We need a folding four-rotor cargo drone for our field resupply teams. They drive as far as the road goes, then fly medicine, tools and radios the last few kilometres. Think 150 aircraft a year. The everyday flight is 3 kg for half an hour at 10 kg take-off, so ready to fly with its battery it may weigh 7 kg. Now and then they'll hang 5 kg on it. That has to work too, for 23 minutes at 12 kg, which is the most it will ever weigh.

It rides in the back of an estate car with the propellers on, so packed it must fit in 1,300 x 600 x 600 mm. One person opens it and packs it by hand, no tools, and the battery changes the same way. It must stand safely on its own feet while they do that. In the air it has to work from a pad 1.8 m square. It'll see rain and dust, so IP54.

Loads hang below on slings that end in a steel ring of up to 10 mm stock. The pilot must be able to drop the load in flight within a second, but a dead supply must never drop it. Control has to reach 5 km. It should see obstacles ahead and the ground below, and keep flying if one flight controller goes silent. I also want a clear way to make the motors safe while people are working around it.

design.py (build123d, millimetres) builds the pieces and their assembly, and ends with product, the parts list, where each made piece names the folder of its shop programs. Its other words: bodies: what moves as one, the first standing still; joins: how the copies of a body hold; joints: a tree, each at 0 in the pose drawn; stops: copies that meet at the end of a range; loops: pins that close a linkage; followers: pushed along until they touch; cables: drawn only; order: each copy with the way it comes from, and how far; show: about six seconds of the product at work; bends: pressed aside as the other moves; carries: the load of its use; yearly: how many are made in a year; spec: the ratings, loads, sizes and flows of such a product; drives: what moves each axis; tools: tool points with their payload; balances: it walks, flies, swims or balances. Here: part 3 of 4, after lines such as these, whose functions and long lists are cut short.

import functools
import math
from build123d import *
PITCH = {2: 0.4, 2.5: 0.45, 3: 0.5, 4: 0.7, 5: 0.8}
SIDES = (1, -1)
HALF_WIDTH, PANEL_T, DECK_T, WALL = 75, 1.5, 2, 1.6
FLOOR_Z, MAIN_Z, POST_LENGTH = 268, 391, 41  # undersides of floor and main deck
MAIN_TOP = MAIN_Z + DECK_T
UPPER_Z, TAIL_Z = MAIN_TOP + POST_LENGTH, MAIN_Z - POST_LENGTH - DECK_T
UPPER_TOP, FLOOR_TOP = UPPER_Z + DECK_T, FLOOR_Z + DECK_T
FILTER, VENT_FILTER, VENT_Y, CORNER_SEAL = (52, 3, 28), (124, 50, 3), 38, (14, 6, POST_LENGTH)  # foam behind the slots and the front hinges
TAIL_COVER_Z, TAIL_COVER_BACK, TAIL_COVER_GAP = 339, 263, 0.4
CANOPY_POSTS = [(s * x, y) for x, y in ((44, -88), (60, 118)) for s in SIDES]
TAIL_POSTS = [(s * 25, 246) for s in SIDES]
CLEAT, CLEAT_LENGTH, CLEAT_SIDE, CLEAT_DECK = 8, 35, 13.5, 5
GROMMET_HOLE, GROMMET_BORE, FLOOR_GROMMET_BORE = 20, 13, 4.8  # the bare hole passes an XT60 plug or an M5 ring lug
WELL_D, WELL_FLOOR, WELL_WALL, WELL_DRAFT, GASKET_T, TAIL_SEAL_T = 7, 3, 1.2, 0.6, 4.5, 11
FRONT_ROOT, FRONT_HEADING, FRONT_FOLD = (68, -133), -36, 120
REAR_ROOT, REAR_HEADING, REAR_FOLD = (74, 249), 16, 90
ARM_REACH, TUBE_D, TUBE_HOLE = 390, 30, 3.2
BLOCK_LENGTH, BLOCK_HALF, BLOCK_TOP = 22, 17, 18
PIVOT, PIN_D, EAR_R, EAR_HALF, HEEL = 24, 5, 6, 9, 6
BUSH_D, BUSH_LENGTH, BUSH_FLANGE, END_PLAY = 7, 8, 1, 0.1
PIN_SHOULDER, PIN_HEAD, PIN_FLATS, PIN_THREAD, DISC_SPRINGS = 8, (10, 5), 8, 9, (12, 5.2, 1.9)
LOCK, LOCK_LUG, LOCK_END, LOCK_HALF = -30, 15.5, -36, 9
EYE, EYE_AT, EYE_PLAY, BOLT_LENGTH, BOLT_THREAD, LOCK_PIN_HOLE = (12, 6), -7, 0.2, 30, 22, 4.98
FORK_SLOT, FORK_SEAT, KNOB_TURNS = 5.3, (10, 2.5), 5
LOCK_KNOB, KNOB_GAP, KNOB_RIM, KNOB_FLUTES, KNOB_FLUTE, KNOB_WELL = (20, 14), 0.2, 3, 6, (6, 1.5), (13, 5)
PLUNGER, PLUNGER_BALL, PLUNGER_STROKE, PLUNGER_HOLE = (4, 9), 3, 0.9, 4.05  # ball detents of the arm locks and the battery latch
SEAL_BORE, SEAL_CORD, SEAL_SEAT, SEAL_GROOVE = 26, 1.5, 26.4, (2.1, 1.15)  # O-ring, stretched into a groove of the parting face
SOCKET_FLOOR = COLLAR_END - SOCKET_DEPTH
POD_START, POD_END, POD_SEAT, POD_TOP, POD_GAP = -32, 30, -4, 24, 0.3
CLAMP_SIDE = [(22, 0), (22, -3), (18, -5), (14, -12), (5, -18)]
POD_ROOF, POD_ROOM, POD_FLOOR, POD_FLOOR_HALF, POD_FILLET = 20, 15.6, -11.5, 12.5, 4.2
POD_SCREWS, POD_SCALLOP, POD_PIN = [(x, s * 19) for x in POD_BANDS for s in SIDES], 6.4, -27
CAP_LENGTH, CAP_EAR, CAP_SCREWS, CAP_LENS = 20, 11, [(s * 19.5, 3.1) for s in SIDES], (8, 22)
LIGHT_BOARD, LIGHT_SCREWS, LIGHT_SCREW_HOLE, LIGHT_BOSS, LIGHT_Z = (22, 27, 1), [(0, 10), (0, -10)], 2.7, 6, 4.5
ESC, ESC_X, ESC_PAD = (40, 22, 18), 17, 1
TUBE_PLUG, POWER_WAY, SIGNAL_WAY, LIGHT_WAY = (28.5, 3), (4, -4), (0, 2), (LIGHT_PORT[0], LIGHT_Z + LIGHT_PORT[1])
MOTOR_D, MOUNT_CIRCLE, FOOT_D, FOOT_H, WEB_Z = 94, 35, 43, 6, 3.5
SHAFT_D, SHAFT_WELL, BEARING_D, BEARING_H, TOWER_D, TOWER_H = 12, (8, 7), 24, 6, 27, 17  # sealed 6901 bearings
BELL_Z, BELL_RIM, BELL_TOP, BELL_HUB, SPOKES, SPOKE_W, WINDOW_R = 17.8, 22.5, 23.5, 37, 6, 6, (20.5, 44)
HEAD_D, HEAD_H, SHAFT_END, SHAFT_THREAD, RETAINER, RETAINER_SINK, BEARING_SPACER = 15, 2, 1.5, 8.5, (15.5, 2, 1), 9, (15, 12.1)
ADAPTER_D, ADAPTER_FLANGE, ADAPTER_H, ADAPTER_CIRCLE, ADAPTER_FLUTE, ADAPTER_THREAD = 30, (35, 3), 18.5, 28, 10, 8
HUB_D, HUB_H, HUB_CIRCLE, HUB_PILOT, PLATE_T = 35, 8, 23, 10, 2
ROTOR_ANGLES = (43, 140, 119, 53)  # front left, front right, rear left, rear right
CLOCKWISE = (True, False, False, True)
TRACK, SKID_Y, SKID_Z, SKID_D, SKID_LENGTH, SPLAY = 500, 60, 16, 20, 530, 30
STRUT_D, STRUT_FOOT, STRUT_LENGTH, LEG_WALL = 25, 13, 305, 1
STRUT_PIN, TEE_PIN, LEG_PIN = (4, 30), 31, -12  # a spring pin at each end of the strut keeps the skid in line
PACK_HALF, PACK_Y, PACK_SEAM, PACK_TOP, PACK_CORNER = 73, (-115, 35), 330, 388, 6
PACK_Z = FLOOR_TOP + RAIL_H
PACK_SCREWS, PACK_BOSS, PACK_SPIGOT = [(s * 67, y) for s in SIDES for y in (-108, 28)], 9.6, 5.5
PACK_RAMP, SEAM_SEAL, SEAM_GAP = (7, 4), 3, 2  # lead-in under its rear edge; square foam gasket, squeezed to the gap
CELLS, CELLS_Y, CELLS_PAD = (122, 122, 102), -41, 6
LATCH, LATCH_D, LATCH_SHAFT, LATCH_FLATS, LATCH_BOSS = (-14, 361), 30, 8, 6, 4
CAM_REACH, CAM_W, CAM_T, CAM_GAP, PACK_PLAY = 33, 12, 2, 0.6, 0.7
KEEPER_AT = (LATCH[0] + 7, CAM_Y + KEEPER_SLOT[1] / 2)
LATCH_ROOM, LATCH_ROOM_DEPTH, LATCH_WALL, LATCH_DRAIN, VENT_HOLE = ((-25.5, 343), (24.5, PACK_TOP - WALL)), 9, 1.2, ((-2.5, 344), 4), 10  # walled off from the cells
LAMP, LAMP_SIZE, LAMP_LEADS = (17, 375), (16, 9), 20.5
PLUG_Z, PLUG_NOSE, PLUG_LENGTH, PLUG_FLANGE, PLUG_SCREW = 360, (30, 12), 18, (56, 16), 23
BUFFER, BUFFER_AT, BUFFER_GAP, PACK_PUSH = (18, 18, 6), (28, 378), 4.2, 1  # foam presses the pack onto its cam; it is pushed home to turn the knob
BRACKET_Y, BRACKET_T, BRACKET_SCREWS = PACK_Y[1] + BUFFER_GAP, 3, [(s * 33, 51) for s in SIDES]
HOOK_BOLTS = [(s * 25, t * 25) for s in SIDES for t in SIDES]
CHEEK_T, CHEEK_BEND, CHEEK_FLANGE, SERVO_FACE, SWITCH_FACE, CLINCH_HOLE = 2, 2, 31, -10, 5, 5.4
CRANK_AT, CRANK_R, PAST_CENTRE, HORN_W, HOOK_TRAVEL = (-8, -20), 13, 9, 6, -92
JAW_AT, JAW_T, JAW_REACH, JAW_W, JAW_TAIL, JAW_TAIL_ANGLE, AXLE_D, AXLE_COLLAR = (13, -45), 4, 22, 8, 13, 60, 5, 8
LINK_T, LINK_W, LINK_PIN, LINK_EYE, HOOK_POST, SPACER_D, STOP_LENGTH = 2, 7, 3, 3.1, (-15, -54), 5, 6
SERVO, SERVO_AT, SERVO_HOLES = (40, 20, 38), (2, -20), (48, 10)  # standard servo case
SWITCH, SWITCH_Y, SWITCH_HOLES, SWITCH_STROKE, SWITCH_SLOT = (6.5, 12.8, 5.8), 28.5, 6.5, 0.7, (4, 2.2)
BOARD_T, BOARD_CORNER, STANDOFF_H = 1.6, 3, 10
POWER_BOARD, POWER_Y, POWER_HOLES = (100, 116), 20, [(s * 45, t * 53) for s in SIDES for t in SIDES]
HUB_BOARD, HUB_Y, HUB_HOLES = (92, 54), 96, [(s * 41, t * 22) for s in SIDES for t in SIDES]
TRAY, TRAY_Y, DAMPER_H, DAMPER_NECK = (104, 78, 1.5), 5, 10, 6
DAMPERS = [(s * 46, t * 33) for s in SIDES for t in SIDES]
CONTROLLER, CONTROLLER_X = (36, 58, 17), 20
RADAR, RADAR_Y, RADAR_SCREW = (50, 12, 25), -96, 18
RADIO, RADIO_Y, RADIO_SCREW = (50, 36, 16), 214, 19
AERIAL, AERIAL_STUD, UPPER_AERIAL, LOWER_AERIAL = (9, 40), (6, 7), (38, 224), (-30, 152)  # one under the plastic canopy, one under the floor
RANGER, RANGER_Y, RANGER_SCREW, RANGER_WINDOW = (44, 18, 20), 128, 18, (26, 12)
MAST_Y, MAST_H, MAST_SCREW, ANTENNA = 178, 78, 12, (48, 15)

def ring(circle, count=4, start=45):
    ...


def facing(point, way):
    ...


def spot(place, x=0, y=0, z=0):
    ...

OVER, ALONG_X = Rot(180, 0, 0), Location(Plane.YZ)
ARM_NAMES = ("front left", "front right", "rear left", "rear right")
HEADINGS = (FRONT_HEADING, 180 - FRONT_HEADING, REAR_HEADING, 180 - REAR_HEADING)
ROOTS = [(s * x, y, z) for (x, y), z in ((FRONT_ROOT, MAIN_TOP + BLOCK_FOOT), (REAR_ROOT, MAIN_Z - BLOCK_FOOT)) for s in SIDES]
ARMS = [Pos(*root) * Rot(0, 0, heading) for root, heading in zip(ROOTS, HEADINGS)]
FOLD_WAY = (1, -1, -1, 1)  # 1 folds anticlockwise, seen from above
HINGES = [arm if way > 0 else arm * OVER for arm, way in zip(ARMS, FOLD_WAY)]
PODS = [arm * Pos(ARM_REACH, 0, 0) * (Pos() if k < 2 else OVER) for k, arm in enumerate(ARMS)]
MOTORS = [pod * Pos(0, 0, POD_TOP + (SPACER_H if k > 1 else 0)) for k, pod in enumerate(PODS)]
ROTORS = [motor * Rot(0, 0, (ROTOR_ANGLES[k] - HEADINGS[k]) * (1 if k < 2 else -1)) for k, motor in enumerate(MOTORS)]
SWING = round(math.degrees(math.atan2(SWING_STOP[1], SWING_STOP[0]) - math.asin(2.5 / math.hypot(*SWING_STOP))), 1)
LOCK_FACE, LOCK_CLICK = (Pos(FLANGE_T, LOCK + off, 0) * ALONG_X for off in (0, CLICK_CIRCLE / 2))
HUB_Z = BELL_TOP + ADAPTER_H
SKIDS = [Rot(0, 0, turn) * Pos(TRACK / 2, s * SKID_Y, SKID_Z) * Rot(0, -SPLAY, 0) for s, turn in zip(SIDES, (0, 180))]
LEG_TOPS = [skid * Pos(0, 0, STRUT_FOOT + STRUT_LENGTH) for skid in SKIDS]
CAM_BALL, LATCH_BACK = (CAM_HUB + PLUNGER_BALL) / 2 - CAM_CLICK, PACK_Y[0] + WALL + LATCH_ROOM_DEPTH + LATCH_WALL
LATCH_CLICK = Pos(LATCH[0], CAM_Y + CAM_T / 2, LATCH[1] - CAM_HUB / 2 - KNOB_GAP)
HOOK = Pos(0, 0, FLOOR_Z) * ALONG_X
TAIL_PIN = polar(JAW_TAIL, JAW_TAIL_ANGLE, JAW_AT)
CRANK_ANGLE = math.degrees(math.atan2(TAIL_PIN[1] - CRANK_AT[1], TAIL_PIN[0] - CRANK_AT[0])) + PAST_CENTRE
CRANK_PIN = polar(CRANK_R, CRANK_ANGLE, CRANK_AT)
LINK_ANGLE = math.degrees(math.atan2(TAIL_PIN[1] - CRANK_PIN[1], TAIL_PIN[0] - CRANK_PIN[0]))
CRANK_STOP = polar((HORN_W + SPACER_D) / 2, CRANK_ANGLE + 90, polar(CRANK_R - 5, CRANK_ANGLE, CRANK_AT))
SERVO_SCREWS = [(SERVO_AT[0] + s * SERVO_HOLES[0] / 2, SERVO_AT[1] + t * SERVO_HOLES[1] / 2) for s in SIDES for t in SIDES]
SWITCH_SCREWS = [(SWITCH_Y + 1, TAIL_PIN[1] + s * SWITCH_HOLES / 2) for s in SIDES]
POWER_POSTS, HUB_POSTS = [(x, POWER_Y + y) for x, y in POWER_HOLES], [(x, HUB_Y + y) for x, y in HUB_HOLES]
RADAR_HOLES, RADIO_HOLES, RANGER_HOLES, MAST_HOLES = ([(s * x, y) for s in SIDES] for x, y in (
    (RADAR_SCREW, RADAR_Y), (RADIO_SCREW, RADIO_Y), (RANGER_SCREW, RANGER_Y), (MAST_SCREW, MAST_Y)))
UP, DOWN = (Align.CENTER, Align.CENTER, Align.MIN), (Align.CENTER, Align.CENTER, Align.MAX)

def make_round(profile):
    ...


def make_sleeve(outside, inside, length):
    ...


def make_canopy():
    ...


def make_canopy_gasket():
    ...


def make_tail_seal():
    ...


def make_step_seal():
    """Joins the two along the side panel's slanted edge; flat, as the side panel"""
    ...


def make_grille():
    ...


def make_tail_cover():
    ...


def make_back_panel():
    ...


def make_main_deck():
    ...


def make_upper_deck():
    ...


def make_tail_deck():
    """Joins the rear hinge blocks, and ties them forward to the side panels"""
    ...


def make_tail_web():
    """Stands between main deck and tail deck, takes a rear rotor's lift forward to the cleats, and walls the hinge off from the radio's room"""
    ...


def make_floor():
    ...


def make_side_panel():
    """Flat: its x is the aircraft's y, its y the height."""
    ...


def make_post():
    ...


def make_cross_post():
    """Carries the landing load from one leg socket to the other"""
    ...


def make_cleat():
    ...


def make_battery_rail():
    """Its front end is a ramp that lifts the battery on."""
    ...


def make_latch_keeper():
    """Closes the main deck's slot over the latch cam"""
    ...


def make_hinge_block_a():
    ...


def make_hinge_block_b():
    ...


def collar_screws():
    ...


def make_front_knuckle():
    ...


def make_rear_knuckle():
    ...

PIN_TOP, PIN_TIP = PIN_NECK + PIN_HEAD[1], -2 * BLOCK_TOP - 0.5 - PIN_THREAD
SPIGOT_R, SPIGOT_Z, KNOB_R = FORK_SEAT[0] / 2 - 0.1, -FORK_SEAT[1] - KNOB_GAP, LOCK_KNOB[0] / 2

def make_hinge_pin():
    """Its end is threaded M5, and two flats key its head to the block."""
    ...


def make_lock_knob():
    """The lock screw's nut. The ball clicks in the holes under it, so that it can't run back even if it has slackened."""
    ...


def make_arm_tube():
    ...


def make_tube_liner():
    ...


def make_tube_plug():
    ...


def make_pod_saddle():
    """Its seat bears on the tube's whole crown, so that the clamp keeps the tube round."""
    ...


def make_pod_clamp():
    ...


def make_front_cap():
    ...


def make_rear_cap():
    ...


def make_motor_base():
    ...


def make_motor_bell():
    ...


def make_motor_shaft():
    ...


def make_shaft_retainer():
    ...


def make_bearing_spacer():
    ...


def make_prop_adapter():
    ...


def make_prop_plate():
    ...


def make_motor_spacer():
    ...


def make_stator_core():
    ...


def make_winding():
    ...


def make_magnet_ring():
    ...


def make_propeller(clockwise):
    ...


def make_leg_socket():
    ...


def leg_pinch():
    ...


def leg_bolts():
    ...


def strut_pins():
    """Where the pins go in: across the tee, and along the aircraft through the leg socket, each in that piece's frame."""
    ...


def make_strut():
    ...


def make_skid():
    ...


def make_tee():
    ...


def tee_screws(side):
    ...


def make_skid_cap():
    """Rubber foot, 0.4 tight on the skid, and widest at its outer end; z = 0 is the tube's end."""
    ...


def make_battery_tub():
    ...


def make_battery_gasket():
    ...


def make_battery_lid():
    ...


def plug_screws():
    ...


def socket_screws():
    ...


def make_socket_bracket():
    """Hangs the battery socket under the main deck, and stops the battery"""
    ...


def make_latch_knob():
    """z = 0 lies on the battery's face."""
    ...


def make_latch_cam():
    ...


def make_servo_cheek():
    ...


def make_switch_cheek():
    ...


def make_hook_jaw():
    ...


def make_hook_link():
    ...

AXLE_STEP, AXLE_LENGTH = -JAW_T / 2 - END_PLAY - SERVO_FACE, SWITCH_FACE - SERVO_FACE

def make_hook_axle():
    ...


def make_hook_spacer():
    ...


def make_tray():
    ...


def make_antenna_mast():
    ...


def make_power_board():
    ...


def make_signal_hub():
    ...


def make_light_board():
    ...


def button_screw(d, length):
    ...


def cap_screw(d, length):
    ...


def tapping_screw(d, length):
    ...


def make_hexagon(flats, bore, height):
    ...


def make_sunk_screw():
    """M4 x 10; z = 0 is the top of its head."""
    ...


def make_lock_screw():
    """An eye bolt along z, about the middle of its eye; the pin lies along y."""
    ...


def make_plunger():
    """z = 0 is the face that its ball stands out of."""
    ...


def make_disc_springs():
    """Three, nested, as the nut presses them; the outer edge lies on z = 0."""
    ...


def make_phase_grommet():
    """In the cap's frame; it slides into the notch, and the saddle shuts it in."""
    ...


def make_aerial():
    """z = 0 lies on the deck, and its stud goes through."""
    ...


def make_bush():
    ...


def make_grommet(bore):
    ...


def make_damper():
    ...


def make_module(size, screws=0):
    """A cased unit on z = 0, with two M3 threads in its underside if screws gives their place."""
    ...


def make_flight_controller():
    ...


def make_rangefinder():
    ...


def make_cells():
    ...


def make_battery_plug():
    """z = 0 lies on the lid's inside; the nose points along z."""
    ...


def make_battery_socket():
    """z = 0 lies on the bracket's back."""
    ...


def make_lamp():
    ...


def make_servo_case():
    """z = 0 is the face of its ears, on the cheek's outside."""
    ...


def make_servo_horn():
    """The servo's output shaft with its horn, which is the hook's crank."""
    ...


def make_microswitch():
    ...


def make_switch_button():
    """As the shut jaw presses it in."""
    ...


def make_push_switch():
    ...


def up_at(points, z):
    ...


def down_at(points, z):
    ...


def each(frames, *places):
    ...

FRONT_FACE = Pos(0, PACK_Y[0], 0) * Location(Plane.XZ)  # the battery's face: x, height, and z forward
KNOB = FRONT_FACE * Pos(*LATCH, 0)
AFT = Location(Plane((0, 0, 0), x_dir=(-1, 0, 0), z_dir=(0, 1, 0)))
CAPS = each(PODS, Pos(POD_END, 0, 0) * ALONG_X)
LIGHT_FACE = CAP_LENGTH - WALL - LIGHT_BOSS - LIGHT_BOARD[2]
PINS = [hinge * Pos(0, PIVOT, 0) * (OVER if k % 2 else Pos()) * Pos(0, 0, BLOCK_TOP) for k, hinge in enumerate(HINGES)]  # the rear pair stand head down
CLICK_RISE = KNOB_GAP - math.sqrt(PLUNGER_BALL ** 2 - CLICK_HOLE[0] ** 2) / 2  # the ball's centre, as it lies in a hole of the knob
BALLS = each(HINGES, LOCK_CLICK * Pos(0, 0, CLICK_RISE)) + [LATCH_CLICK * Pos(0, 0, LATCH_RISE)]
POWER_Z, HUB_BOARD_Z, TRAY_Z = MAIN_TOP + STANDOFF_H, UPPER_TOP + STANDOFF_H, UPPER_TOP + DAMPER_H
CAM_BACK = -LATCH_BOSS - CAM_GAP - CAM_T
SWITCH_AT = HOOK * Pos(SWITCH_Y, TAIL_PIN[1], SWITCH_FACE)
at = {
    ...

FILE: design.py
    "Cover screw": up_at(CANOPY_POSTS, UPPER_TOP + WELL_FLOOR) + down_at(TAIL_POSTS, TAIL_Z - WELL_FLOOR),

    "Hinge block A": HINGES[0::2], "Hinge block B": HINGES[1::2], "Front knuckle": HINGES[:2], "Rear knuckle": HINGES[2:],
    "Hinge bush": each(HINGES, Pos(0, PIVOT, EAR_HALF), Pos(0, PIVOT, -EAR_HALF) * OVER),
    "Hinge pin": PINS, "Disc springs": each(PINS, Pos(0, 0, -2 * BLOCK_TOP) * OVER), "Hinge nut": each(PINS, Pos(0, 0, -2 * BLOCK_TOP - DISC_SPRINGS[2]) * OVER),
    "Hinge seal": each(HINGES, Pos(SEAL_CORD / 2 - SEAL_GROOVE[1], 0, 0) * ALONG_X),
    "Lock screw": each(HINGES, Pos(EYE_AT, LOCK, 0) * ALONG_X), "Lock pin": each(HINGES, Pos(EYE_AT, LOCK, -LOCK_HALF)),
    "Lock knob": each(HINGES, LOCK_FACE * Pos(0, 0, KNOB_GAP)), "Knob stop": each(HINGES, LOCK_FACE * Pos(0, 0, KNOB_GAP + KNOB_WELL[1] + KNOB_TURNS * PITCH[5])),
    "Plunger": each(HINGES, LOCK_CLICK) + [LATCH_CLICK], "Plunger ball": BALLS,
    "Arm tube": [pod * Pos(-ARM_REACH, 0, 0) for pod in PODS], "Tube liner": each(ARMS, Pos(SOCKET_FLOOR, 0, 0) * ALONG_X), "Collar screw": each(ARMS, *collar_screws()),
    "Tube plug": each(PODS, Pos(POD_SEAT - TUBE_PLUG[1], 0, 0) * ALONG_X), "Phase grommet": CAPS,
    "Pod saddle": PODS, "Pod clamp": PODS, "Pod pin": each(PODS, Pos(POD_PIN, 0, CLAMP_SIDE[-1][1])),
    "Pod screw": each(PODS, *down_at(POD_SCREWS, CLAMP_SIDE[1][1])),
    "Thermal pad": each(PODS, Pos(ESC_X - 4, 0, POD_FLOOR)), "Speed controller": each(PODS, Pos(ESC_X, 0, POD_FLOOR + ESC_PAD)),
    "Front cap": CAPS[:2], "Rear cap": CAPS[2:], "Cap screw": each(CAPS, *up_at(CAP_SCREWS, CAP_EAR)),
    "Light board": each(CAPS, Pos(0, LIGHT_Z, LIGHT_FACE)), "Light screw": each(CAPS, *down_at([(x, LIGHT_Z + y) for x, y in LIGHT_SCREWS], LIGHT_FACE)),

    "Motor spacer": each(PODS[2:], Pos(0, 0, POD_TOP)),
    "Front motor screw": each(PODS[:2], *down_at(ring(MOUNT_CIRCLE), POD_ROOF)), "Rear motor screw": each(PODS[2:], *down_at(ring(MOUNT_CIRCLE), POD_ROOF)),
    "Motor base": MOTORS, "Stator core": MOTORS, "Winding": MOTORS,
    "Bearing outer ring": each(MOTORS, Pos(), Pos(0, 0, TOWER_H - BEARING_H)), "Bearing inner ring": each(MOTORS, Pos(), Pos(0, 0, TOWER_H - BEARING_H)),
    "Motor bell": ROTORS, "Magnet ring": ROTORS, "Motor shaft": ROTORS,
    "Bearing spacer": each(ROTORS, Pos(0, 0, BEARING_H)), "Shaft retainer": ROTORS, "Retainer screw": each(ROTORS, Pos(0, 0, -RETAINER[1]) * OVER),
    "Prop adapter": each(ROTORS, Pos(0, 0, BELL_TOP)), "Adapter screw": each(ROTORS, *up_at(ring(ADAPTER_CIRCLE, start=0), BELL_TOP + ADAPTER_FLANGE[1])),
    "Propeller CW": [ROTORS[k] * Pos(0, 0, HUB_Z + HUB_H / 2) * (OVER if k > 1 else Pos()) for k in range(4) if CLOCKWISE[k]],  # all four face up
    "Propeller CCW": [ROTORS[k] * Pos(0, 0, HUB_Z + HUB_H / 2) * (OVER if k > 1 else Pos()) for k in range(4) if not CLOCKWISE[k]],
    "Prop plate": each(ROTORS, Pos(0, 0, HUB_Z + HUB_H)), "Prop screw": each(ROTORS, *up_at(ring(HUB_CIRCLE), HUB_Z + HUB_H + PLATE_T)),

    "Leg socket": LEG_TOPS, "Leg screw": each(LEG_TOPS, *leg_bolts()), "Pinch screw": each(LEG_TOPS, leg_pinch()),
    "Strut": each(SKIDS, Pos(0, 0, STRUT_FOOT)), "Tee": SKIDS, "Skid": each(SKIDS, facing((0, -SKID_LENGTH / 2, 0), (0, 1, 0))),
    "Tee screw": each(SKIDS, *tee_screws(1)), "Tee nut": each(SKIDS, *tee_screws(-1)),
    "Strut pin": [frame * pin * OVER for frames, pin in zip((SKIDS, LEG_TOPS), strut_pins()) for frame in frames],
    "Skid cap": each(SKIDS, *[facing((0, s * SKID_LENGTH / 2, 0), (0, s, 0)) for s in SIDES]),

    "Battery tub": [Pos()], "Battery lid": [Pos()], "Battery screw": up_at(PACK_SCREWS, PACK_SEAM + WELL_FLOOR),
    "Battery gasket": [Pos(0, 0, PACK_SEAM - SEAM_GAP)], "Battery vent": [Pos(LATCH[0], LATCH_BACK, LATCH[1]) * AFT],
    "Latch keeper": [Pos(*KEEPER_AT, MAIN_TOP)], "Battery buffer": [facing((s * BUFFER_AT[0], BRACKET_Y, BUFFER_AT[1]), (0, -1, 0)) for s in SIDES],
    "Cells": [Pos(0, CELLS_Y, PACK_Z + WALL)], "Cell pad": [Pos(0, CELLS_Y, PACK_Z + WALL + CELLS[2])],
    "Battery plug": [Pos(0, PACK_Y[1] - WALL, PLUG_Z) * AFT], "Plug screw": plug_screws(),
    "Lamp": [FRONT_FACE * Pos(*LAMP, 0)], "Latch knob": [KNOB],
    "Latch cam": [KNOB * Pos(0, 0, CAM_BACK)], "Latch washer": [KNOB * Pos(0, 0, CAM_BACK) * OVER], "Latch screw": [KNOB * Pos(0, 0, CAM_BACK - 0.8) * OVER],
    "Socket bracket": [Pos()], "Bracket screw": up_at(BRACKET_SCREWS, MAIN_TOP),
    "Battery socket": [Pos(0, BRACKET_Y + BRACKET_T, PLUG_Z) * AFT], "Socket screw": socket_screws(),

    "Servo cheek": [HOOK], "Switch cheek": [HOOK], "Hook nut": down_at(HOOK_BOLTS, FLOOR_Z - CHEEK_T), "Hook screw": up_at(HOOK_BOLTS, FLOOR_TOP),
    "Servo case": [HOOK * Pos(*SERVO_AT, SERVO_FACE - CHEEK_T)], "Servo horn": [HOOK * Pos(*CRANK_AT, 0) * Rot(0, 0, CRANK_ANGLE)],
    "Servo screw": each([HOOK], *down_at(SERVO_SCREWS, SERVO_FACE - CHEEK_T - 2.5)), "Servo nut": each([HOOK], *up_at(SERVO_SCREWS, SERVO_FACE)),
    "Hook jaw": [HOOK * Pos(*JAW_AT, -JAW_T / 2)], "Hook link": [HOOK * Pos(*CRANK_PIN, JAW_T / 2 + 0.4) * Rot(0, 0, LINK_ANGLE)],
    "Link pin": each([HOOK], *up_at([CRANK_PIN, TAIL_PIN], -1.4)),
    "Hook axle": [HOOK * Pos(*JAW_AT, SERVO_FACE)], "Hook spacer": [HOOK * Pos(*JAW_AT, JAW_T / 2 + END_PLAY)], "Hook post": [HOOK * Pos(*HOOK_POST, SERVO_FACE)],
    "Cheek screw": each([HOOK], *down_at([JAW_AT, HOOK_POST], SERVO_FACE - CHEEK_T), *up_at([JAW_AT, HOOK_POST], SWITCH_FACE + CHEEK_T)),
    "Crank stop": [HOOK * Pos(*CRANK_STOP, SWITCH_FACE) * OVER], "Stop screw": [HOOK * Pos(*CRANK_STOP, SWITCH_FACE + CHEEK_T)],
    "Hook switch": [SWITCH_AT], "Hook switch button": [SWITCH_AT],
    "Switch screw": each([HOOK], *up_at(SWITCH_SCREWS, SWITCH_FACE + CHEEK_T)), "Hook switch nut": each([HOOK], *down_at(SWITCH_SCREWS, SWITCH_FACE - SWITCH[2])),

    "Power board": [Pos(0, POWER_Y, POWER_Z)], "Signal hub": [Pos(0, HUB_Y, HUB_BOARD_Z)],
    "Standoff": up_at(POWER_POSTS, MAIN_TOP) + up_at(HUB_POSTS, UPPER_TOP),
    "Standoff screw": down_at(POWER_POSTS, MAIN_Z) + down_at(HUB_POSTS, UPPER_Z),
    "Board screw": up_at(POWER_POSTS, POWER_Z + BOARD_T) + up_at(HUB_POSTS, HUB_BOARD_Z + BOARD_T),
    "Tray": [Pos(0, TRAY_Y, TRAY_Z)], "Damper": up_at([(x, TRAY_Y + y) for x, y in DAMPERS], UPPER_TOP),
    "Flight controller": [Pos(s * CONTROLLER_X, TRAY_Y, TRAY_Z + TRAY[2]) for s in SIDES],
    "Radar": [Pos(0, RADAR_Y, UPPER_TOP)], "Radio": [Pos(0, RADIO_Y, MAIN_Z) * OVER], "Rangefinder": [Pos(0, RANGER_Y, FLOOR_TOP)],
    "Module screw": down_at(RADAR_HOLES, UPPER_Z) + up_at(RADIO_HOLES, MAIN_TOP) + down_at(RANGER_HOLES, FLOOR_Z),
    "Aerial": [Pos(*UPPER_AERIAL, MAIN_TOP), Pos(*LOWER_AERIAL, FLOOR_Z) * OVER], "Aerial nut": [Pos(*UPPER_AERIAL, MAIN_Z) * OVER, Pos(*LOWER_AERIAL, FLOOR_TOP)],
    "Antenna mast": [Pos(0, MAST_Y, MAIN_TOP)], "Mast screw": down_at(MAST_HOLES, MAIN_Z), "Satellite receiver": [Pos(0, MAST_Y, MAIN_TOP + MAST_H)],
    "Arming switch": [Pos(0, TAIL_COVER_BACK, ROOTS[2][2]) * AFT], "Switch nut": [Pos(0, TAIL_COVER_BACK - WALL, ROOTS[2][2]) * AFT * OVER],
}


def copies(name, piece):
    return [place * piece for place in at[name]]


if __name__ == "__main__":
    assembly = Compound(children=[
        *copies("Main deck", make_main_deck()),  # Main deck
        *copies("Upper deck", make_upper_deck()),  # Upper deck

        *copies("Tail deck", make_tail_deck()),  # Tail deck
        *copies("Tail web", make_tail_web()),  # Tail web
        *copies("Floor", make_floor()),  # Floor
        *copies("Side panel", make_side_panel()),  # Side panel
        *copies("Back panel", make_back_panel()),  # Back panel
        *copies("Grille", make_grille()),  # Grille
        *copies("Air filter", Box(*FILTER)),  # Air filter
        *copies("Vent filter", Box(*VENT_FILTER)),  # Vent filter
        *copies("Corner seal", Box(*CORNER_SEAL, align=UP)),  # Corner seal
        *copies("Tail cover", make_tail_cover()),  # Tail cover
        *copies("Canopy", make_canopy()),  # Canopy
        *copies("Canopy gasket", make_canopy_gasket()),  # Canopy gasket
        *copies("Tail seal", make_tail_seal()),  # Tail seal
        *copies("Step seal", make_step_seal()),  # Step seal
        *copies("Post", make_post()),  # Post
        *copies("Cross post", make_cross_post()),  # Cross post
        *copies("Cleat", make_cleat()),  # Cleat
        *copies("Battery rail", make_battery_rail()),  # Battery rail
        *copies("Grommet", make_grommet(GROMMET_BORE)),  # Grommet
        *copies("Floor grommet", make_grommet(FLOOR_GROMMET_BORE)),  # Floor grommet
        *copies("Deck screw", button_screw(3, 8)),  # Deck screw
        *copies("Upper deck screw", button_screw(3, 8)),  # Upper deck screw
        *copies("Tail deck screw", button_screw(3, 8)),  # Tail deck screw
        *copies("Floor screw", button_screw(3, 8)),  # Floor screw
        *copies("Panel screw", button_screw(3, 8)),  # Panel screw
        *copies("Back panel screw", button_screw(3, 8)),  # Back panel screw
        *copies("Grille screw", tapping_screw(2.9, 9.5)),  # Grille screw
        *copies("Web screw", tapping_screw(2.9, 9.5)),  # Web screw
        *copies("Tail screw", tapping_screw(2.9, 13)),  # Tail screw
        *copies("Cover screw", button_screw(3, 12)),  # Cover screw
        *copies("Hinge block A", make_hinge_block_a()),  # Hinge block A
        *copies("Hinge block B", make_hinge_block_b()),  # Hinge block B
        *copies("Front knuckle", make_front_knuckle()),  # Front knuckle
        *copies("Rear knuckle", make_rear_knuckle()),  # Rear knuckle
        *copies("Hinge bush", make_bush()),  # Hinge bush
        *copies("Hinge pin", make_hinge_pin()),  # Hinge pin
        *copies("Disc springs", make_disc_springs()),  # Disc springs
        *copies("Hinge nut", make_hexagon(8, 5, 6.2)),  # Hinge nut
        *copies("Hinge seal", Torus((SEAL_BORE + SEAL_CORD) / 2, SEAL_CORD / 2)),  # Hinge seal
        *copies("Lock screw", make_lock_screw()),  # Lock screw
        *copies("Lock pin", Cylinder(2.5, 2 * LOCK_HALF, align=UP)),  # Lock pin
        *copies("Lock knob", make_lock_knob()),  # Lock knob
        *copies("Knob stop", make_hexagon(8, 5, 2.5)),  # Knob stop
        *copies("Plunger", make_plunger()),  # Plunger
        *copies("Plunger ball", Sphere(PLUNGER_BALL / 2)),  # Plunger ball
        *copies("Arm tube", make_arm_tube()),  # Arm tube
        *copies("Tube liner", make_tube_liner()),  # Tube liner
        *copies("Tube plug", make_tube_plug()),  # Tube plug
        *copies("Collar screw", button_screw(3, 6)),  # Collar screw
        *copies("Pod saddle", make_pod_saddle()),  # Pod saddle
        *copies("Pod clamp", make_pod_clamp()),  # Pod clamp
        *copies("Pod pin", Cylinder(1.5, 5, align=UP)),  # Pod pin
        *copies("Pod screw", cap_screw(3, 8)),  # Pod screw
        *copies("Thermal pad", Box(ESC[0] - 8, ESC[1] - 3, ESC_PAD, align=UP)),  # Thermal pad
        *copies("Speed controller", make_module(ESC)),  # Speed controller
        *copies("Front cap", make_front_cap()),  # Front cap
        *copies("Rear cap", make_rear_cap()),  # Rear cap
        *copies("Cap screw", cap_screw(2.5, 16)),  # Cap screw
        *copies("Light board", make_light_board()),  # Light board
        *copies("Light screw", tapping_screw(2.2, 6.5)),  # Light screw
        *copies("Motor spacer", make_motor_spacer()),  # Motor spacer
        *copies("Front motor screw", cap_screw(4, 10)),  # Front motor screw
        *copies("Rear motor screw", cap_screw(4, 20)),  # Rear motor screw
        *copies("Phase grommet", make_phase_grommet()),  # Phase grommet
        *copies("Motor base", make_motor_base()),  # Motor base
        *copies("Stator core", make_stator_core()),  # Stator core
        *copies("Winding", make_winding()),  # Winding
        *copies("Bearing outer ring", make_sleeve(BEARING_D, 16.2, BEARING_H)),  # Bearing outer ring
        *copies("Bearing inner ring", make_sleeve(15.8, SHAFT_D, BEARING_H)),  # Bearing inner ring
        *copies("Motor bell", make_motor_bell()),  # Motor bell
        *copies("Magnet ring", make_magnet_ring()),  # Magnet ring
        *copies("Motor shaft", make_motor_shaft()),  # Motor shaft
        *copies("Bearing spacer", make_bearing_spacer()),  # Bearing spacer
        *copies("Shaft retainer", make_shaft_retainer()),  # Shaft retainer
        *copies("Retainer screw", make_sunk_screw()),  # Retainer screw
        *copies("Prop adapter", make_prop_adapter()),  # Prop adapter
        *copies("Adapter screw", cap_screw(3, 8)),  # Adapter screw
        *copies("Propeller CW", make_propeller(True)),  # Propeller CW
        *copies("Propeller CCW", make_propeller(False)),  # Propeller CCW
        *copies("Prop plate", make_prop_plate()),  # Prop plate
        *copies("Prop screw", button_screw(3, 16)),  # Prop screw
        *copies("Leg socket", make_leg_socket()),  # Leg socket
        *copies("Leg screw", cap_screw(4, 12)),  # Leg screw
        *copies("Pinch screw", cap_screw(4, 14)),  # Pinch screw
        *copies("Strut", make_strut()),  # Strut
        *copies("Strut pin", make_sleeve(STRUT_PIN[0], 2.4, STRUT_PIN[1])),  # Strut pin
        *copies("Tee", make_tee()),  # Tee
        *copies("Skid", make_skid()),  # Skid
        *copies("Tee screw", cap_screw(3, 16)),  # Tee screw
        *copies("Tee nut", make_hexagon(5.5, 3, 4)),  # Tee nut
        *copies("Skid cap", make_skid_cap()),  # Skid cap
        *copies("Battery tub", make_battery_tub()),  # Battery tub
        *copies("Battery lid", make_battery_lid()),  # Battery lid
        *copies("Battery gasket", make_battery_gasket()),  # Battery gasket
        *copies("Battery vent", Cylinder(VENT_HOLE / 2 + 3, 0.3, align=UP)),  # Battery vent
        *copies("Battery screw", tapping_screw(2.9, 13)),  # Battery screw
        *copies("Cells", make_cells()),  # Cells
        *copies("Cell pad", Box(100, 100, CELLS_PAD, align=UP)),  # Cell pad
        *copies("Battery plug", make_battery_plug()),  # Battery plug
        *copies("Plug screw", button_screw(3, 8)),  # Plug screw
        *copies("Lamp", make_lamp()),  # Lamp
        *copies("Latch knob", make_latch_knob()),  # Latch knob
        *copies("Latch keeper", make_latch_keeper()),  # Latch keeper
        *copies("Latch cam", make_latch_cam()),  # Latch cam
        *copies("Latch washer", make_sleeve(9, 3.2, 0.8)),  # Latch washer
        *copies("Latch screw", tapping_screw(2.9, 9.5)),  # Latch screw
        *copies("Socket bracket", make_socket_bracket()),  # Socket bracket
        *copies("Battery buffer", Box(*BUFFER, align=UP)),  # Battery buffer
        *copies("Bracket screw", tapping_screw(2.9, 9.5)),  # Bracket screw
        *copies("Battery socket", make_battery_socket()),  # Battery socket
        *copies("Socket screw", button_screw(3, 8)),  # Socket screw
        *copies("Servo cheek", make_servo_cheek()),  # Servo cheek
        *copies("Switch cheek", make_switch_cheek()),  # Switch cheek
        *copies("Hook nut", make_round([(2, -0.9), (2.7, -0.9), (2.7, 0), (3.95, 0), (3.95, 2), (2, 2)])),  # Hook nut
        *copies("Hook screw", button_screw(4, 8)),  # Hook screw
        *copies("Servo case", make_servo_case()),  # Servo case
        *copies("Servo horn", make_servo_horn()),  # Servo horn
        *copies("Servo screw", button_screw(3, 10)),  # Servo screw
        *copies("Servo nut", make_hexagon(5.5, 3, 4)),  # Servo nut
        *copies("Hook jaw", make_hook_jaw()),  # Hook jaw
        *copies("Hook link", make_hook_link()),  # Hook link
        *copies("Link pin", Cylinder(LINK_PIN / 2, 6, align=UP)),  # Link pin
        *copies("Hook axle", make_hook_axle()),  # Hook axle
        *copies("Hook spacer", make_hook_spacer()),  # Hook spacer
        *copies("Hook post", make_sleeve(SPACER_D, 3, AXLE_LENGTH)),  # Hook post
        *copies("Cheek screw", button_screw(3, 8)),  # Cheek screw
        *copies("Crank stop", make_sleeve(SPACER_D, 3, STOP_LENGTH)),  # Crank stop
        *copies("Stop screw", button_screw(3, 6)),  # Stop screw
        *copies("Hook switch", make_microswitch()),  # Hook switch
        *copies("Hook switch button", make_switch_button()),  # Hook switch button
        *copies("Switch screw", cap_screw(2, 10)),  # Switch screw
        *copies("Hook switch nut", make_hexagon(4, 2, 2.2)),  # Hook switch nut
        *copies("Power board", make_power_board()),  # Power board
        *copies("Signal hub", make_signal_hub()),  # Signal hub
        *copies("Standoff", make_hexagon(5.5, 3, STANDOFF_H)),  # Standoff
        *copies("Standoff screw", button_screw(3, 6)),  # Standoff screw
        *copies("Board screw", button_screw(3, 6)),  # Board screw
        *copies("Tray", make_tray()),  # Tray
        *copies("Damper", make_damper()),  # Damper
        *copies("Flight controller", make_flight_controller()),  # Flight controller
        *copies("Radar", make_module(RADAR, RADAR_SCREW)),  # Radar
        *copies("Radio", make_module(RADIO, RADIO_SCREW)),  # Radio
        *copies("Aerial", make_aerial()),  # Aerial
        *copies("Aerial nut", make_hexagon(10, AERIAL_STUD[0], 3.2)),  # Aerial nut
        *copies("Rangefinder", make_rangefinder()),  # Rangefinder
        *copies("Module screw", button_screw(3, 8)),  # Module screw
        *copies("Antenna mast", make_antenna_mast()),  # Antenna mast
        *copies("Mast screw", tapping_screw(2.9, 9.5)),  # Mast screw
        *copies("Satellite receiver", Cylinder(ANTENNA[0] / 2, ANTENNA[1], align=UP)),  # Satellite receiver
        *copies("Arming switch", make_push_switch()),  # Arming switch
        *copies("Switch nut", make_hexagon(16, 10, 5)),  # Switch nut
    ])


# ---------------------------------------------------------------- the product
def named(name, numbers=None):
    return [f"{name}-{k}" for k in numbers or range(1, len(at[name]) + 1)]


def share(name, k, of=4):
    """The numbers of the copies that belong to the k-th of four arms (or of two legs)."""
    count = len(at[name]) // of
    return range(k * count + 1, (k + 1) * count + 1)


def on_arm(k, *names):
    return [copy for name in names for copy in named(name, share(name, k))]


def lying(name, low, high, side=0):
    """The numbers of the copies between two heights, on one side or on both."""
    return [k + 1 for k, place in enumerate(at[name]) if low < place.position.Z < high and side * place.position.X >= 0]


def by_end(k, name):
    """Front and rear arms differ in this piece."""
    full = f"{'Front' if k < 2 else 'Rear'} {name}"
    return full, share(full, k % 2, 2)


def block(k):
    return f"Hinge block {'AB'[k % 2]}-{k // 2 + 1}"


def propeller(k):
    return f"Propeller {'CW' if CLOCKWISE[k] else 'CCW'}", [k // 2 + 1]


def direction(place, way):
    return [round(v, 6) for v in spot(place, *way) - place.position]


def put(name, numbers=None, way=(0, 0, 1), travel=25):
    """Steps that bring these copies in, each along way in its own frame; those that come the same way share a step."""
    steps = {}
    for k in numbers or range(1, len(at[name]) + 1):
        steps.setdefault(tuple(direction(at[name][k - 1], way)), []).append(f"{name}-{k}")
    return [{"put": names, "from": list(come), "travel": travel} for come, names in steps.items()]


def bring(names, come, travel):
    return [{"put": names, "from": list(come), "travel": travel}]


def group(name, *steps):
    return [{"group": name, "steps": sum(steps, [])}]


BELOW, AHEAD, BEHIND, OUT = (0, 0, -1), (0, -1, 0), (0, 1, 0), (1, 0, 0)


def plunger(n):
    return [f"Plunger-{n}", f"Plunger ball-{n}"]


def build_block(k):
    n = k + 1
    return group(f"block {n}", bring([block(k)], (0, 0, 1), 25), put("Lock screw", [n], travel=20), put("Lock pin", [n]))


def build_arm(k):
    n, axis, out = k + 1, direction(MOTORS[k], (0, 0, 1)), direction(ARMS[k], OUT)
    one = lambda name, way=(0, 0, 1), travel=25: put(name, share(name, k), way, travel)
    bearing = lambda m: [f"Bearing outer ring-{m}", f"Bearing inner ring-{m}"]
    return [
        *group(f"rotor {n}", one("Motor bell"), one("Motor shaft", travel=30), one("Magnet ring", BELOW)),
        *group(f"motor {n}", one("Motor base"), bring(bearing(2 * n - 1), [-v for v in axis], 10), one("Bearing spacer", travel=15), bring(bearing(2 * n), axis, 10),
               bring([f"Stator core-{n}", f"Winding-{n}"], axis, 20), bring([f"@rotor {n}"], axis, 25), one("Shaft retainer", BELOW), one("Retainer screw"),
               one("Prop adapter"), one("Adapter screw")),
        *group(f"saddle {n}", one("Pod saddle"), put("Motor spacer", [k - 1]) if k > 1 else [], bring([f"@motor {n}"], axis, 10), put(*by_end(k, "motor screw"), travel=45)),
        *group(f"clamp {n}", one("Pod clamp"), one("Pod pin", BELOW), one("Thermal pad"), one("Speed controller")),
        *group(f"cap {n}", put(*by_end(k, "cap")), one("Light board", BELOW), one("Light screw"), one("Phase grommet", BELOW, 12)),
        *group(f"tube {n}", one("Arm tube"), one("Tube liner", BELOW, 50), one("Tube plug", travel=15)),
        *group(f"arm {n}", put(*by_end(k, "knuckle")), one("Hinge bush"), bring(plunger(n), out, 12), bring([f"@tube {n}"], out, 50), one("Collar screw"),
               bring([f"@saddle {n}"], axis, 25), bring([f"@clamp {n}"], [-v for v in axis], 25), one("Pod screw"), bring([f"@cap {n}"], out, 20), one("Cap screw")),
    ]


def fit_arm(k):
    """The hinge nut is set until 7 N at the pod just moves the arm. A thin nut keeps the lock knob on its bolt. Both nuts get threadlocker."""
    one = lambda name, way=(0, 0, 1), travel=25: put(name, share(name, k), way, travel)
    out = direction(ARMS[k], OUT)
    return [*one("Hinge seal"), *bring([f"@arm {k + 1}"], out, 30), *one("Hinge pin", travel=50), *one("Disc springs", travel=15), *one("Hinge nut", travel=15),
            *one("Lock knob"), *one("Knob stop", travel=10)]


def build_leg(k):
    one = lambda name, way=(0, 0, 1), travel=25: put(name, share(name, k, 2), way, travel)
    return [*group(f"leg {k + 1}", one("Tee"), one("Skid", travel=290), one("Strut", travel=40), put("Strut pin", [k + 1], BELOW, 35), one("Tee screw"), one("Tee nut"),
                   one("Skid cap", travel=30)),
            *bring([f"@leg {k + 1}"], direction(SKIDS[k], BELOW), 40), *put("Strut pin", [k + 3], BELOW, 35)]


UNDER_UPPER = UPPER_Z - CLEAT
order = [
    *put("Main deck"), *put("Grommet"), *put("Latch keeper"), *put("Aerial", [1]), *put("Aerial nut", [1]),
    *put("Grille"), *put("Grille screw", (1, 2)), *put("Air filter", way=BEHIND, travel=10),
    *[step for k in range(4) for step in build_block(k) + bring([f"@block {k + 1}"], direction(ARMS[k], OUT), 25)], *put("Corner seal", way=BEHIND, travel=8),
    *bring(named("Post", range(1, 5)) + named("Cleat", range(1, 5)) + named("Standoff", range(1, 5)) + ["Antenna mast-1"], (0, 0, 1), 20),
    *bring(named("Post", (5, 6)) + named("Cleat", (5, 6)) + named("Tail web") + ["Radio-1"], BELOW, 20),
    *put("Deck screw"), *put("Web screw", range(1, 5)), *put("Standoff screw", range(1, 5)), *put("Mast screw"), *put("Module screw", (3, 4)),
    *put("Tail deck", way=BELOW), *put("Cleat", lying("Cleat", TAIL_Z, TAIL_Z + CLEAT), travel=10), *put("Tail deck screw"), *put("Web screw", (5, 6)),
    *group("socket", put("Socket bracket"), put("Battery socket"), put("Socket screw"), put("Battery buffer")), *bring(["@socket"], BELOW, 20), *put("Bracket screw"),
    *put("Power board"), *put("Board screw", range(1, 5)),
    *group("switch cheek", put("Switch cheek"), put("Hook nut", (1, 2)), put("Crank stop"), put("Stop screw"),
           bring(["Hook switch-1", "Hook switch button-1"], (-1, 0, 0), 15), put("Switch screw"), put("Hook switch nut")),
    *group("hook", put("Servo cheek"), put("Hook nut", (3, 4)), bring(["Servo case-1", "Servo horn-1"], (-1, 0, 0), 25), put("Servo screw"), put("Servo nut"),
           put("Hook axle"), put("Hook post"), put("Cheek screw", (1, 2)), put("Hook jaw"), put("Link pin"), put("Hook link"), put("Hook spacer"),
           bring(["@switch cheek"], OUT, 20), put("Cheek screw", (3, 4))),
    *group("floor", put("Floor"), put("Floor grommet"), put("Battery rail"), put("Cleat", lying("Cleat", FLOOR_Z, TAIL_Z)), put("Floor screw"), put("Rangefinder"), put("Module screw", (5, 6)),
           put("Aerial", [2]), put("Aerial nut", [2]), bring(["@hook"], BELOW, 20), put("Hook screw")),
    *put("Side panel", [1]), *put("Panel screw", lying("Panel screw", TAIL_Z, UNDER_UPPER, 1)),
    *bring(["@floor"], (-1, 0, 0), 160), *put("Panel screw", lying("Panel screw", FLOOR_Z, TAIL_Z, 1)),
    *put("Cross post", way=BELOW, travel=160), *put("Leg socket", [1], OUT), *put("Leg screw", range(1, 5)),
    *put("Side panel", [2], BELOW), *put("Panel screw", lying("Panel screw", FLOOR_Z, UNDER_UPPER, -1)), *put("Leg socket", [2], OUT), *put("Leg screw", range(5, 9)),
    *put("Cleat", lying("Cleat", UNDER_UPPER, UPPER_Z)), *put("Panel screw", lying("Panel screw", UNDER_UPPER, UPPER_Z)),
    *group("back", put("Back panel"), put("Vent filter")), *bring(["@back"], BELOW, 130), *put("Back panel screw"),
    *build_leg(0), *build_leg(1), *put("Pinch screw"),
    *group("avionics", put("Upper deck"), put("Standoff", range(5, 9)), put("Standoff screw", range(5, 9)), put("Radar"), put("Module screw", (1, 2)),
           put("Damper"), put("Tray"), put("Flight controller"), put("Signal hub"), put("Board screw", range(5, 9))),
    *bring(["@avionics"], (0, 0, 1), 60), *put("Upper deck screw"), *put("Grille screw", (3, 4)), *put("Satellite receiver"),
    *[step for k in range(4) for step in build_arm(k) + fit_arm(k)],
    *group("tail cover", put("Tail cover"), put("Arming switch"), put("Switch nut", travel=15)), *bring(["@tail cover"], BELOW, 60), *put("Cover screw", (5, 6)),
    *put("Tail screw"), *put("Canopy gasket"), *put("Tail seal"), *bring(named("Step seal"), (0, 0, 1), 50), *put("Canopy", travel=100), *put("Cover screw", range(1, 5), travel=90),
    *[step for k in range(4) for step in put(*propeller(k), way=(0, 0, 1 if k < 2 else -1))], *put("Prop plate"), *put("Prop screw"),
    *group("battery lid", put("Battery lid"), put("Lamp"), [{"put": ["Latch cam-1"], "path": [[CAM_W / 2, 0, 0], [0, 0, 45]]}], put("Latch knob"), put("Latch washer"), put("Latch screw"),
           [{"put": plunger(5), "path": [[0, 0, -PLUNGER[1] - 1], [0, 15, 0]]}], put("Battery vent"), put("Battery plug", way=BELOW), put("Plug screw")),
    *group("battery", put("Battery tub"), put("Cells", travel=60), put("Cell pad"), put("Battery gasket", travel=70), bring(["@battery lid"], (0, 0, 1), 70),
           put("Battery screw", travel=70)),
    *bring(["@battery"], AHEAD, 200),
]

LAMINATE, ALLOY, HARD_ALLOY, SHEET_ALLOY, STAINLESS = "carbon fibre", "aluminium 6061-T6", "aluminium 7075-T6", "aluminium 5052-H32", "stainless steel 303"
CARBON, CASE_GREY = "#2b2d30 plastic", "#656d73 plastic"
BLACK, GUNMETAL, GREY, SILVER = (f"{colour} anodised aluminium" for colour in ("#17181b", "#3a3c44", "#7d8084", "#a4a7a8"))
MADE = {
    (LAMINATE, CARBON): ["Main deck", "Upper deck", "Tail deck", "Floor", "Side panel", "Tray"],
    (ALLOY, BLACK): ["Lock knob", "Motor base", "Motor spacer", "Leg socket", "Prop adapter", "Post", "Cross post", "Cleat"],
    (ALLOY, "aluminium"): ["Tube liner"],
    (HARD_ALLOY, BLACK): ["Motor bell"],
    (HARD_ALLOY, GREY): ["Front knuckle", "Rear knuckle"],
    (HARD_ALLOY, GUNMETAL): ["Hinge block A", "Hinge block B"],
    (ALLOY, GUNMETAL): ["Pod saddle", "Pod clamp", "Prop plate"],
    (SHEET_ALLOY, SILVER): ["Back panel", "Servo cheek", "Switch cheek"],
    (STAINLESS, "stainless steel"): ["Motor shaft", "Shaft retainer", "Bearing spacer"],
    ("stainless steel 420", "stainless steel"): ["Hinge pin"],
    ("phosphor bronze", "bronze"): ["Hook axle"],
    ("stainless steel 304", "stainless steel"): ["Hook jaw", "Hook link", "Latch cam"],
    ("acetal (POM)", "black plastic"): ["Battery rail", "Hook spacer"],
    ("ASA", "#b4b499 paint"): ["Canopy"],
    ("PA12", "#2e2f35 plastic"): ["Grille", "Tail cover", "Tail web", "Tee", "Socket bracket", "Antenna mast", "Latch knob", "Latch keeper"],
    ("PA12", "#8b9094 plastic"): ["Front cap"],
    ("PA12", "#c9ccba plastic"): ["Rear cap"],
    ("PA12", CASE_GREY): ["Battery tub", "Battery lid"],
    ("foam", "black rubber"): ["Canopy gasket", "Step seal", "Tail seal", "Battery gasket", "Tube plug"],
    ("rubber EPDM", "black rubber"): ["Skid cap"],
    ("FR4", "green plastic"): ["Power board", "Signal hub", "Light board"],
}
# Machine screws in tapped metal are set with medium threadlocker
STANDARD = {
    "ISO7380 M3x6": ["Collar screw", "Standoff screw", "Board screw", "Stop screw"], "ISO7380 M3x10": ["Servo screw"], "ISO7380 M3x12": ["Cover screw"],
    "ISO7380 M3x8": ["Deck screw", "Upper deck screw", "Tail deck screw", "Floor screw", "Panel screw", "Back panel screw", "Plug screw", "Socket screw", "Cheek screw", "Module screw"],
    "ISO7380 M3x16": ["Prop screw"], "ISO7380 M4x8": ["Hook screw"], "ISO4762 M2x10": ["Switch screw"], "ISO4762 M2.5x16": ["Cap screw"],
    "ISO4762 M3x8": ["Adapter screw", "Pod screw"], "ISO4762 M3x16": ["Tee screw"], "ISO4762 M4x10": ["Front motor screw"],
    "ISO4762 M4x12": ["Leg screw"], "ISO4762 M4x14": ["Pinch screw"], "ISO4762 M4x20": ["Rear motor screw"], "ISO10642 M4x10": ["Retainer screw"],
    "TAPPING 2.2x6.5": ["Light screw"], "TAPPING 2.9x9.5": ["Grille screw", "Web screw", "Latch screw", "Bracket screw", "Mast screw"],
    "TAPPING 2.9x13": ["Battery screw", "Tail screw"], "ISO10511 M2": ["Hook switch nut"],
    "ISO10511 M3": ["Tee nut", "Servo nut"], "CLINCH M4": ["Hook nut"], "ISO2338 3x5": ["Pod pin"], "ISO2338 3x6": ["Link pin"],
    "ISO2338 5x18": ["Lock pin"], "ISO7040 M5": ["Hinge nut"], "ISO4035 M5": ["Knob stop"], "ISO4035 M6x0.75": ["Aerial nut"], "ORING 26x1.5": ["Hinge seal"],
    "BEARING 6901": ["Bearing outer ring", "Bearing inner ring"], "ISO4035 M10x0.75": ["Switch nut"],
}


def unit(bought, material, finish, grams, threads=()):
    entry = {"bought": bought, "material": material, "finish": finish, "grams": grams}
    return entry | ({"threads": [{"male": False, "d": 3, "pitch": PITCH[3], "from": list(a), "to": list(b)} for a, b in threads]} if threads else {})


def foot_threads(x):
    return [((s * x, 0, 0), (s * x, 0, 8)) for s in SIDES]


MOTOR_KIT = "frameless outrunner motor 8509, 36N42P, 100 rpm/V, 12S, 1000 W peak, with silicone leads"
BALL_PLUNGER = "smooth ball plunger 4 x 9, stainless, 12 to 22 N"
CARBON_TUBE = "#17181b plastic"
MICROSWITCH = "sealed microswitch 30 V 0.1 A"
SERVO_UNIT = "waterproof metal-gear servo 2 N m, 5 V, with aluminium horn"
pieces = {name: {"folder": name.lower().replace(" ", "_"), "material": material, "finish": finish} for (material, finish), names in MADE.items() for name in names}
pieces |= {name: {"bought": bought} | ({"finish": "blackened steel"} if name.endswith("screw") else {}) for bought, names in STANDARD.items() for name in names}
pieces |= {
    "Arm tube": unit("roll-wrapped carbon tube 30 x 27, sold cut and drilled", "carbon fibre", CARBON_TUBE, 80),
    "Strut": unit("roll-wrapped carbon tube 25 x 23, sold cut and drilled", "carbon fibre", CARBON_TUBE, 36),
    "Skid": unit("roll-wrapped carbon tube 20 x 18, sold cut", "carbon fibre", CARBON_TUBE, 49),
    "Strut pin": unit("spring pin ISO 8752 4 x 30", "stainless spring steel 301", "blackened steel", 1.8),
    "Lock screw": unit("eye bolt DIN 444 M5 x 30, long thread", "stainless steel 304", "blackened steel", 7),
    "Plunger": unit(BALL_PLUNGER, "stainless steel 303", "stainless steel", 0.6),
    "Plunger ball": unit(BALL_PLUNGER, "stainless steel 420", "stainless steel", 0.1),
    "Disc springs": unit("three nested disc springs 12 x 5.2 x 0.6, 1600 N at their fitted height", "stainless spring steel 301", "stainless steel", 1.3),
    "Stator core": unit(MOTOR_KIT, "electrical steel M270-35A", "steel", 58),
    "Winding": unit(MOTOR_KIT, "copper", "copper", 52),
    "Magnet ring": unit(MOTOR_KIT, "steel", "#17181b paint", 84),
    "Propeller CW": unit("carbon propeller 29 x 9.5 inch, clockwise", "carbon fibre", "#3c3f45 plastic", 92),
    "Propeller CCW": unit("carbon propeller 29 x 9.5 inch, anticlockwise", "carbon fibre", "#3c3f45 plastic", 92),
    "Hinge bush": unit("flanged bronze bush 5 x 7 x 8, run dry", "phosphor bronze", "bronze", 1.8),
    "Speed controller": unit("potted brushless speed controller 12S 40 A with its capacitors and bullet sockets, IP67", "aluminium", "black plastic", 32),
    "Thermal pad": unit("adhesive thermal pad 32 x 19 x 1", "silicone", "light blue rubber", 1.5),
    "Grommet": unit("slit rubber grommet for a 20 hole, bore 13", "rubber EPDM", "black rubber", 1.5),
    "Floor grommet": unit("slit sealing grommet for a 20 hole, tight on two leads", "rubber EPDM", "black rubber", 2),
    "Damper": unit("silicone ball damper for 6 mm holes", "silicone", "blue rubber", 1),
    "Standoff": unit("hexagon spacer M3 x 10, aluminium", "aluminium", "aluminium", 0.5, [((0, 0, 0), (0, 0, STANDOFF_H))]),
    "Hook post": unit("round spacer M3 x 15, aluminium", "aluminium", "aluminium", 0.5, [((0, 0, 0), (0, 0, AXLE_LENGTH))]),
    "Crank stop": unit("round spacer M3 x 6, steel", "steel", "zinc steel", 0.6, [((0, 0, 0), (0, 0, STOP_LENGTH))]),
    "Phase grommet": unit("edge grommet for three leads of 3.4", "silicone", "black rubber", 0.4),
    "Battery buffer": unit("adhesive closed-cell foam pad 18 x 18 x 6, 20 N at its fitted height", "foam", "black rubber", 0.3),
    "Battery vent": unit("vent membrane 16 on an adhesive polyester ring, IP67", "PET", "white plastic", 0.1),
    "Air filter": unit("adhesive filter foam 52 x 28 x 3", "foam", "black rubber", 0.3),
    "Vent filter": unit("adhesive filter foam 124 x 50 x 3", "foam", "black rubber", 1),
    "Corner seal": unit("adhesive closed-cell foam 14 x 41 x 6", "foam", "black rubber", 0.3),
    "Latch washer": unit("washer ISO 7093 M3", "stainless steel 304", "stainless steel", 0.4),
    "Cells": unit("lithium pouch pack 12S 44.4 V 13 Ah, 130 A, with 125 A fuse, protection board and thermistor", "lithium cells", "#2f5fa8 plastic", 2150),
    "Cell pad": unit("adhesive foam pad 100 x 100 x 6", "foam", "black rubber", 4),
    "Battery plug": unit("blind-mate battery plug 60 V 120 A, anti-spark, with flange gasket", "PA6-GF30", "orange plastic", 20, [((s * PLUG_SCREW, 0, 0), (s * PLUG_SCREW, 0, -7)) for s in SIDES]),
    "Battery socket": unit("blind-mate battery socket 60 V 120 A, contacts floating 1 mm each way", "PA6-GF30", "orange plastic", 18, [((s * 10, 13, 0), (s * 10, 13, 7)) for s in SIDES]),
    "Lamp": unit("oval status lamp, white LED 48 V 0.2 W", "PC", "white plastic", 1),
    "Servo case": unit(SERVO_UNIT, "PA6-GF30", "black plastic", 56),
    "Servo horn": unit(SERVO_UNIT, "aluminium", "red paint", 4),
    "Hook switch": unit(MICROSWITCH, "PBT-GF30", "black plastic", 1),
    "Hook switch button": unit(MICROSWITCH, "PBT-GF30", "red plastic", 0.1),
    "Flight controller": unit("cased flight controller 5 V 2.5 W with gyroscopes, accelerometers and barometer", "aluminium", "orange plastic", 40),
    "Radar": unit("obstacle radar 24 GHz, 5 V 1 W", "ABS", "black plastic", 22, foot_threads(RADAR_SCREW)),
    "Radio": unit("control and telemetry radio, 5 km, 12 V 3 W, with two coaxial sockets", "aluminium", "dark grey paint", 40, foot_threads(RADIO_SCREW)),
    "Aerial": unit("sealed panel-mount stub antenna 2.4 GHz with coaxial lead", "TPU", "black plastic", 6) | {
        "threads": [{"male": True, "d": AERIAL_STUD[0], "pitch": 0.75, "from": [0, 0, 0], "to": [0, 0, -AERIAL_STUD[1]]}]},
    "Rangefinder": unit("laser rangefinder 5 V 0.6 W", "ABS", "black plastic", 12, foot_threads(RANGER_SCREW)),
    "Arming switch": unit("sealed latching push switch M10, 24 V 1 A", "stainless steel 304", "stainless steel", 6) | {
        "threads": [{"male": True, "d": 10, "pitch": 0.75, "from": [0, 0, 0], "to": [0, 0, -9]}]},
    "Satellite receiver": unit("satellite receiver with compass, 5 V 0.5 W", "ABS", "white plastic", 30),
}
M5 = {"d": 5, "pitch": PITCH[5]}
pieces["Lock screw"]["threads"] = [M5 | {"male": True, "from": [0, 0, BOLT_LENGTH - BOLT_THREAD], "to": [0, 0, BOLT_LENGTH]}]
pieces["Lock knob"]["threads"] = [M5 | {"male": False, "from": [0, 0, SPIGOT_Z], "to": [0, 0, KNOB_WELL[1]]}]
pieces["Hinge pin"]["threads"] = [M5 | {"male": True, "from": [0, 0, PIN_TIP + PIN_THREAD], "to": [0, 0, PIN_TIP]}]


def click(name, body, n, rise, against):
    """The n-th plunger's ball, which its spring presses against a copy: its joint, and how it follows."""
    ball, out = at["Plunger ball"][n - 1], rise + PLUNGER_BALL / 2
    joint = {"name": name, "type": "slide", "on": body, "moves": name, "at": list(ball.position), "axis": direction(ball, (0, 0, 1)), "range": [-out, PLUNGER_STROKE - out]}
    return joint, {"joint": name, "between": [f"Plunger ball-{n}", against], "toward": 1}


bodies = {"frame": ["Main deck-1"]}
joins, joints, stops, drives, followers = [], [], [], [], []
UNLOCKED, SWINGS = KNOB_TURNS * 360, [-way * SWING for way in FOLD_WAY]
FOLDS = [way * (FRONT_FOLD if k < 2 else REAR_FOLD) for k, way in enumerate(FOLD_WAY)]
STOWED = [(HEADINGS[k] - ROTOR_ANGLES[k] + (12 * FOLD_WAY[k] if k > 1 else 0) + 90) % 180 - 90 for k in range(4)]  # blades along their arm
for k, side in enumerate(ARM_NAMES):
    n, knuckle, (arm, rotor, bolt, lock) = k + 1, named(*by_end(k, "knuckle"))[0], (f"{side} {part}" for part in ("arm", "rotor", "bolt", "lock"))
    bodies[arm] = [knuckle, *named(*by_end(k, "cap")), *named(*by_end(k, "motor screw")), *([f"Motor spacer-{k - 1}"] if k > 1 else []), *on_arm(
        k, "Hinge bush", "Arm tube", "Tube liner", "Tube plug", "Collar screw", "Pod saddle", "Pod clamp", "Pod pin", "Pod screw", "Thermal pad", "Speed controller", "Cap screw",
        "Light board", "Light screw", "Phase grommet", "Motor base", "Stator core", "Winding", "Bearing outer ring"), f"Plunger-{n}"]
    bodies[rotor] = [*named(*propeller(k)), *on_arm(k, "Motor bell", "Magnet ring", "Motor shaft", "Bearing inner ring", "Bearing spacer", "Shaft retainer", "Retainer screw",
                                                    "Prop adapter", "Adapter screw", "Prop plate", "Prop screw")]
    bodies[bolt], bodies[lock], bodies[f"{side} click"] = on_arm(k, "Lock screw", "Knob stop"), [f"Lock knob-{n}"], [f"Plunger ball-{n}"]
    ball_joint, ball_follows = click(f"{side} click", arm, n, CLICK_RISE, f"Lock knob-{n}")
    joins += [[f"Arm tube-{n}", knuckle, "glue"], [f"Tube liner-{n}", f"Arm tube-{n}", "glue"], [f"Tube plug-{n}", f"Arm tube-{n}", "press"],
              [f"Plunger-{n}", knuckle, "glue"], [f"Lock pin-{n}", block(k), "press"],
              [f"Pod clamp-{n}", f"Arm tube-{n}", "clamp"], [f"Pod pin-{n}", f"Pod clamp-{n}", "press"],
              [f"Thermal pad-{n}", f"Pod clamp-{n}", "glue"], [f"Speed controller-{n}", f"Thermal pad-{n}", "glue"],
              [f"Stator core-{n}", f"Motor base-{n}", "glue"], [f"Magnet ring-{n}", f"Motor bell-{n}", "glue"], [f"Motor shaft-{n}", f"Motor bell-{n}", "press"],
              *[[bush, knuckle, "press"] for bush in on_arm(k, "Hinge bush")],
              # the outer rings are lightly pressed against a shoulder, with retaining compound
              *[[outer, f"Motor base-{n}", "press"] for outer in on_arm(k, "Bearing outer ring")]]
    joints += [
        {"name": f"{side} fold", "type": "hinge", "on": "frame", "moves": arm, "at": list(spot(HINGES[k], 0, PIVOT)), "axis": [0, 0, 1], "range": sorted([0, FOLDS[k]]),
         "after": {lock: UNLOCKED, bolt: SWINGS[k], rotor: STOWED[k]}, "holds_by": [f"Hinge pin-{n}", f"Hinge bush-{2 * n - 1 + k % 2}"]},
        {"name": bolt, "type": "hinge", "on": "frame", "moves": bolt, "at": list(at["Lock screw"][k].position), "axis": [0, 0, 1], "range": sorted([0, SWINGS[k]]),
         "after": {lock: UNLOCKED}, "holds_by": "hand"},
        {"name": lock, "type": "screw", "on": bolt, "moves": lock, "at": list(at["Lock knob"][k].position), "axis": direction(ARMS[k], OUT), "pitch": PITCH[5],
         "range": [0, UNLOCKED], "holds_by": [f"Plunger ball-{n}", f"Lock knob-{n}"]},
        ball_joint,
        {"name": rotor, "type": "hinge", "on": arm, "moves": rotor, "at": list(spot(MOTORS[k], z=TOWER_H / 2)), "axis": [0, 0, 1]}]
    followers += [ball_follows]
    stops += [{"joint": f"{side} fold", "at": end, "between": [knuckle, block(k)]} for end in (0, FOLDS[k])]
    stops += [{"joint": bolt, "at": SWINGS[k], "between": [f"Lock screw-{n}", block(k)]}]
    stops += [{"joint": lock, "at": end, "between": [f"Lock knob-{n}", meets]} for end, meets in ((0, knuckle), (UNLOCKED, f"Knob stop-{n}"))]
    drives += [{"joint": rotor, "by": [f"Stator core-{n}", f"Magnet ring-{n}"], "rated": 1.2, "peak": 2.4, "speed": 3300 * 6, "brake": False}]

bodies |= {
    "battery": [copy for name in ("Battery tub", "Battery lid", "Battery gasket", "Battery vent", "Battery screw", "Cells", "Cell pad", "Battery plug", "Plug screw", "Lamp")
                for copy in named(name)] + ["Plunger-5"],
    "battery latch": ["Latch knob-1", "Latch cam-1", "Latch washer-1", "Latch screw-1"], "latch click": ["Plunger ball-5"],
    "hook crank": ["Servo horn-1", "Link pin-1"], "hook link": ["Hook link-1"], "hook jaw": ["Hook jaw-1", "Link pin-2"], "hook switch": ["Hook switch button-1"],
}
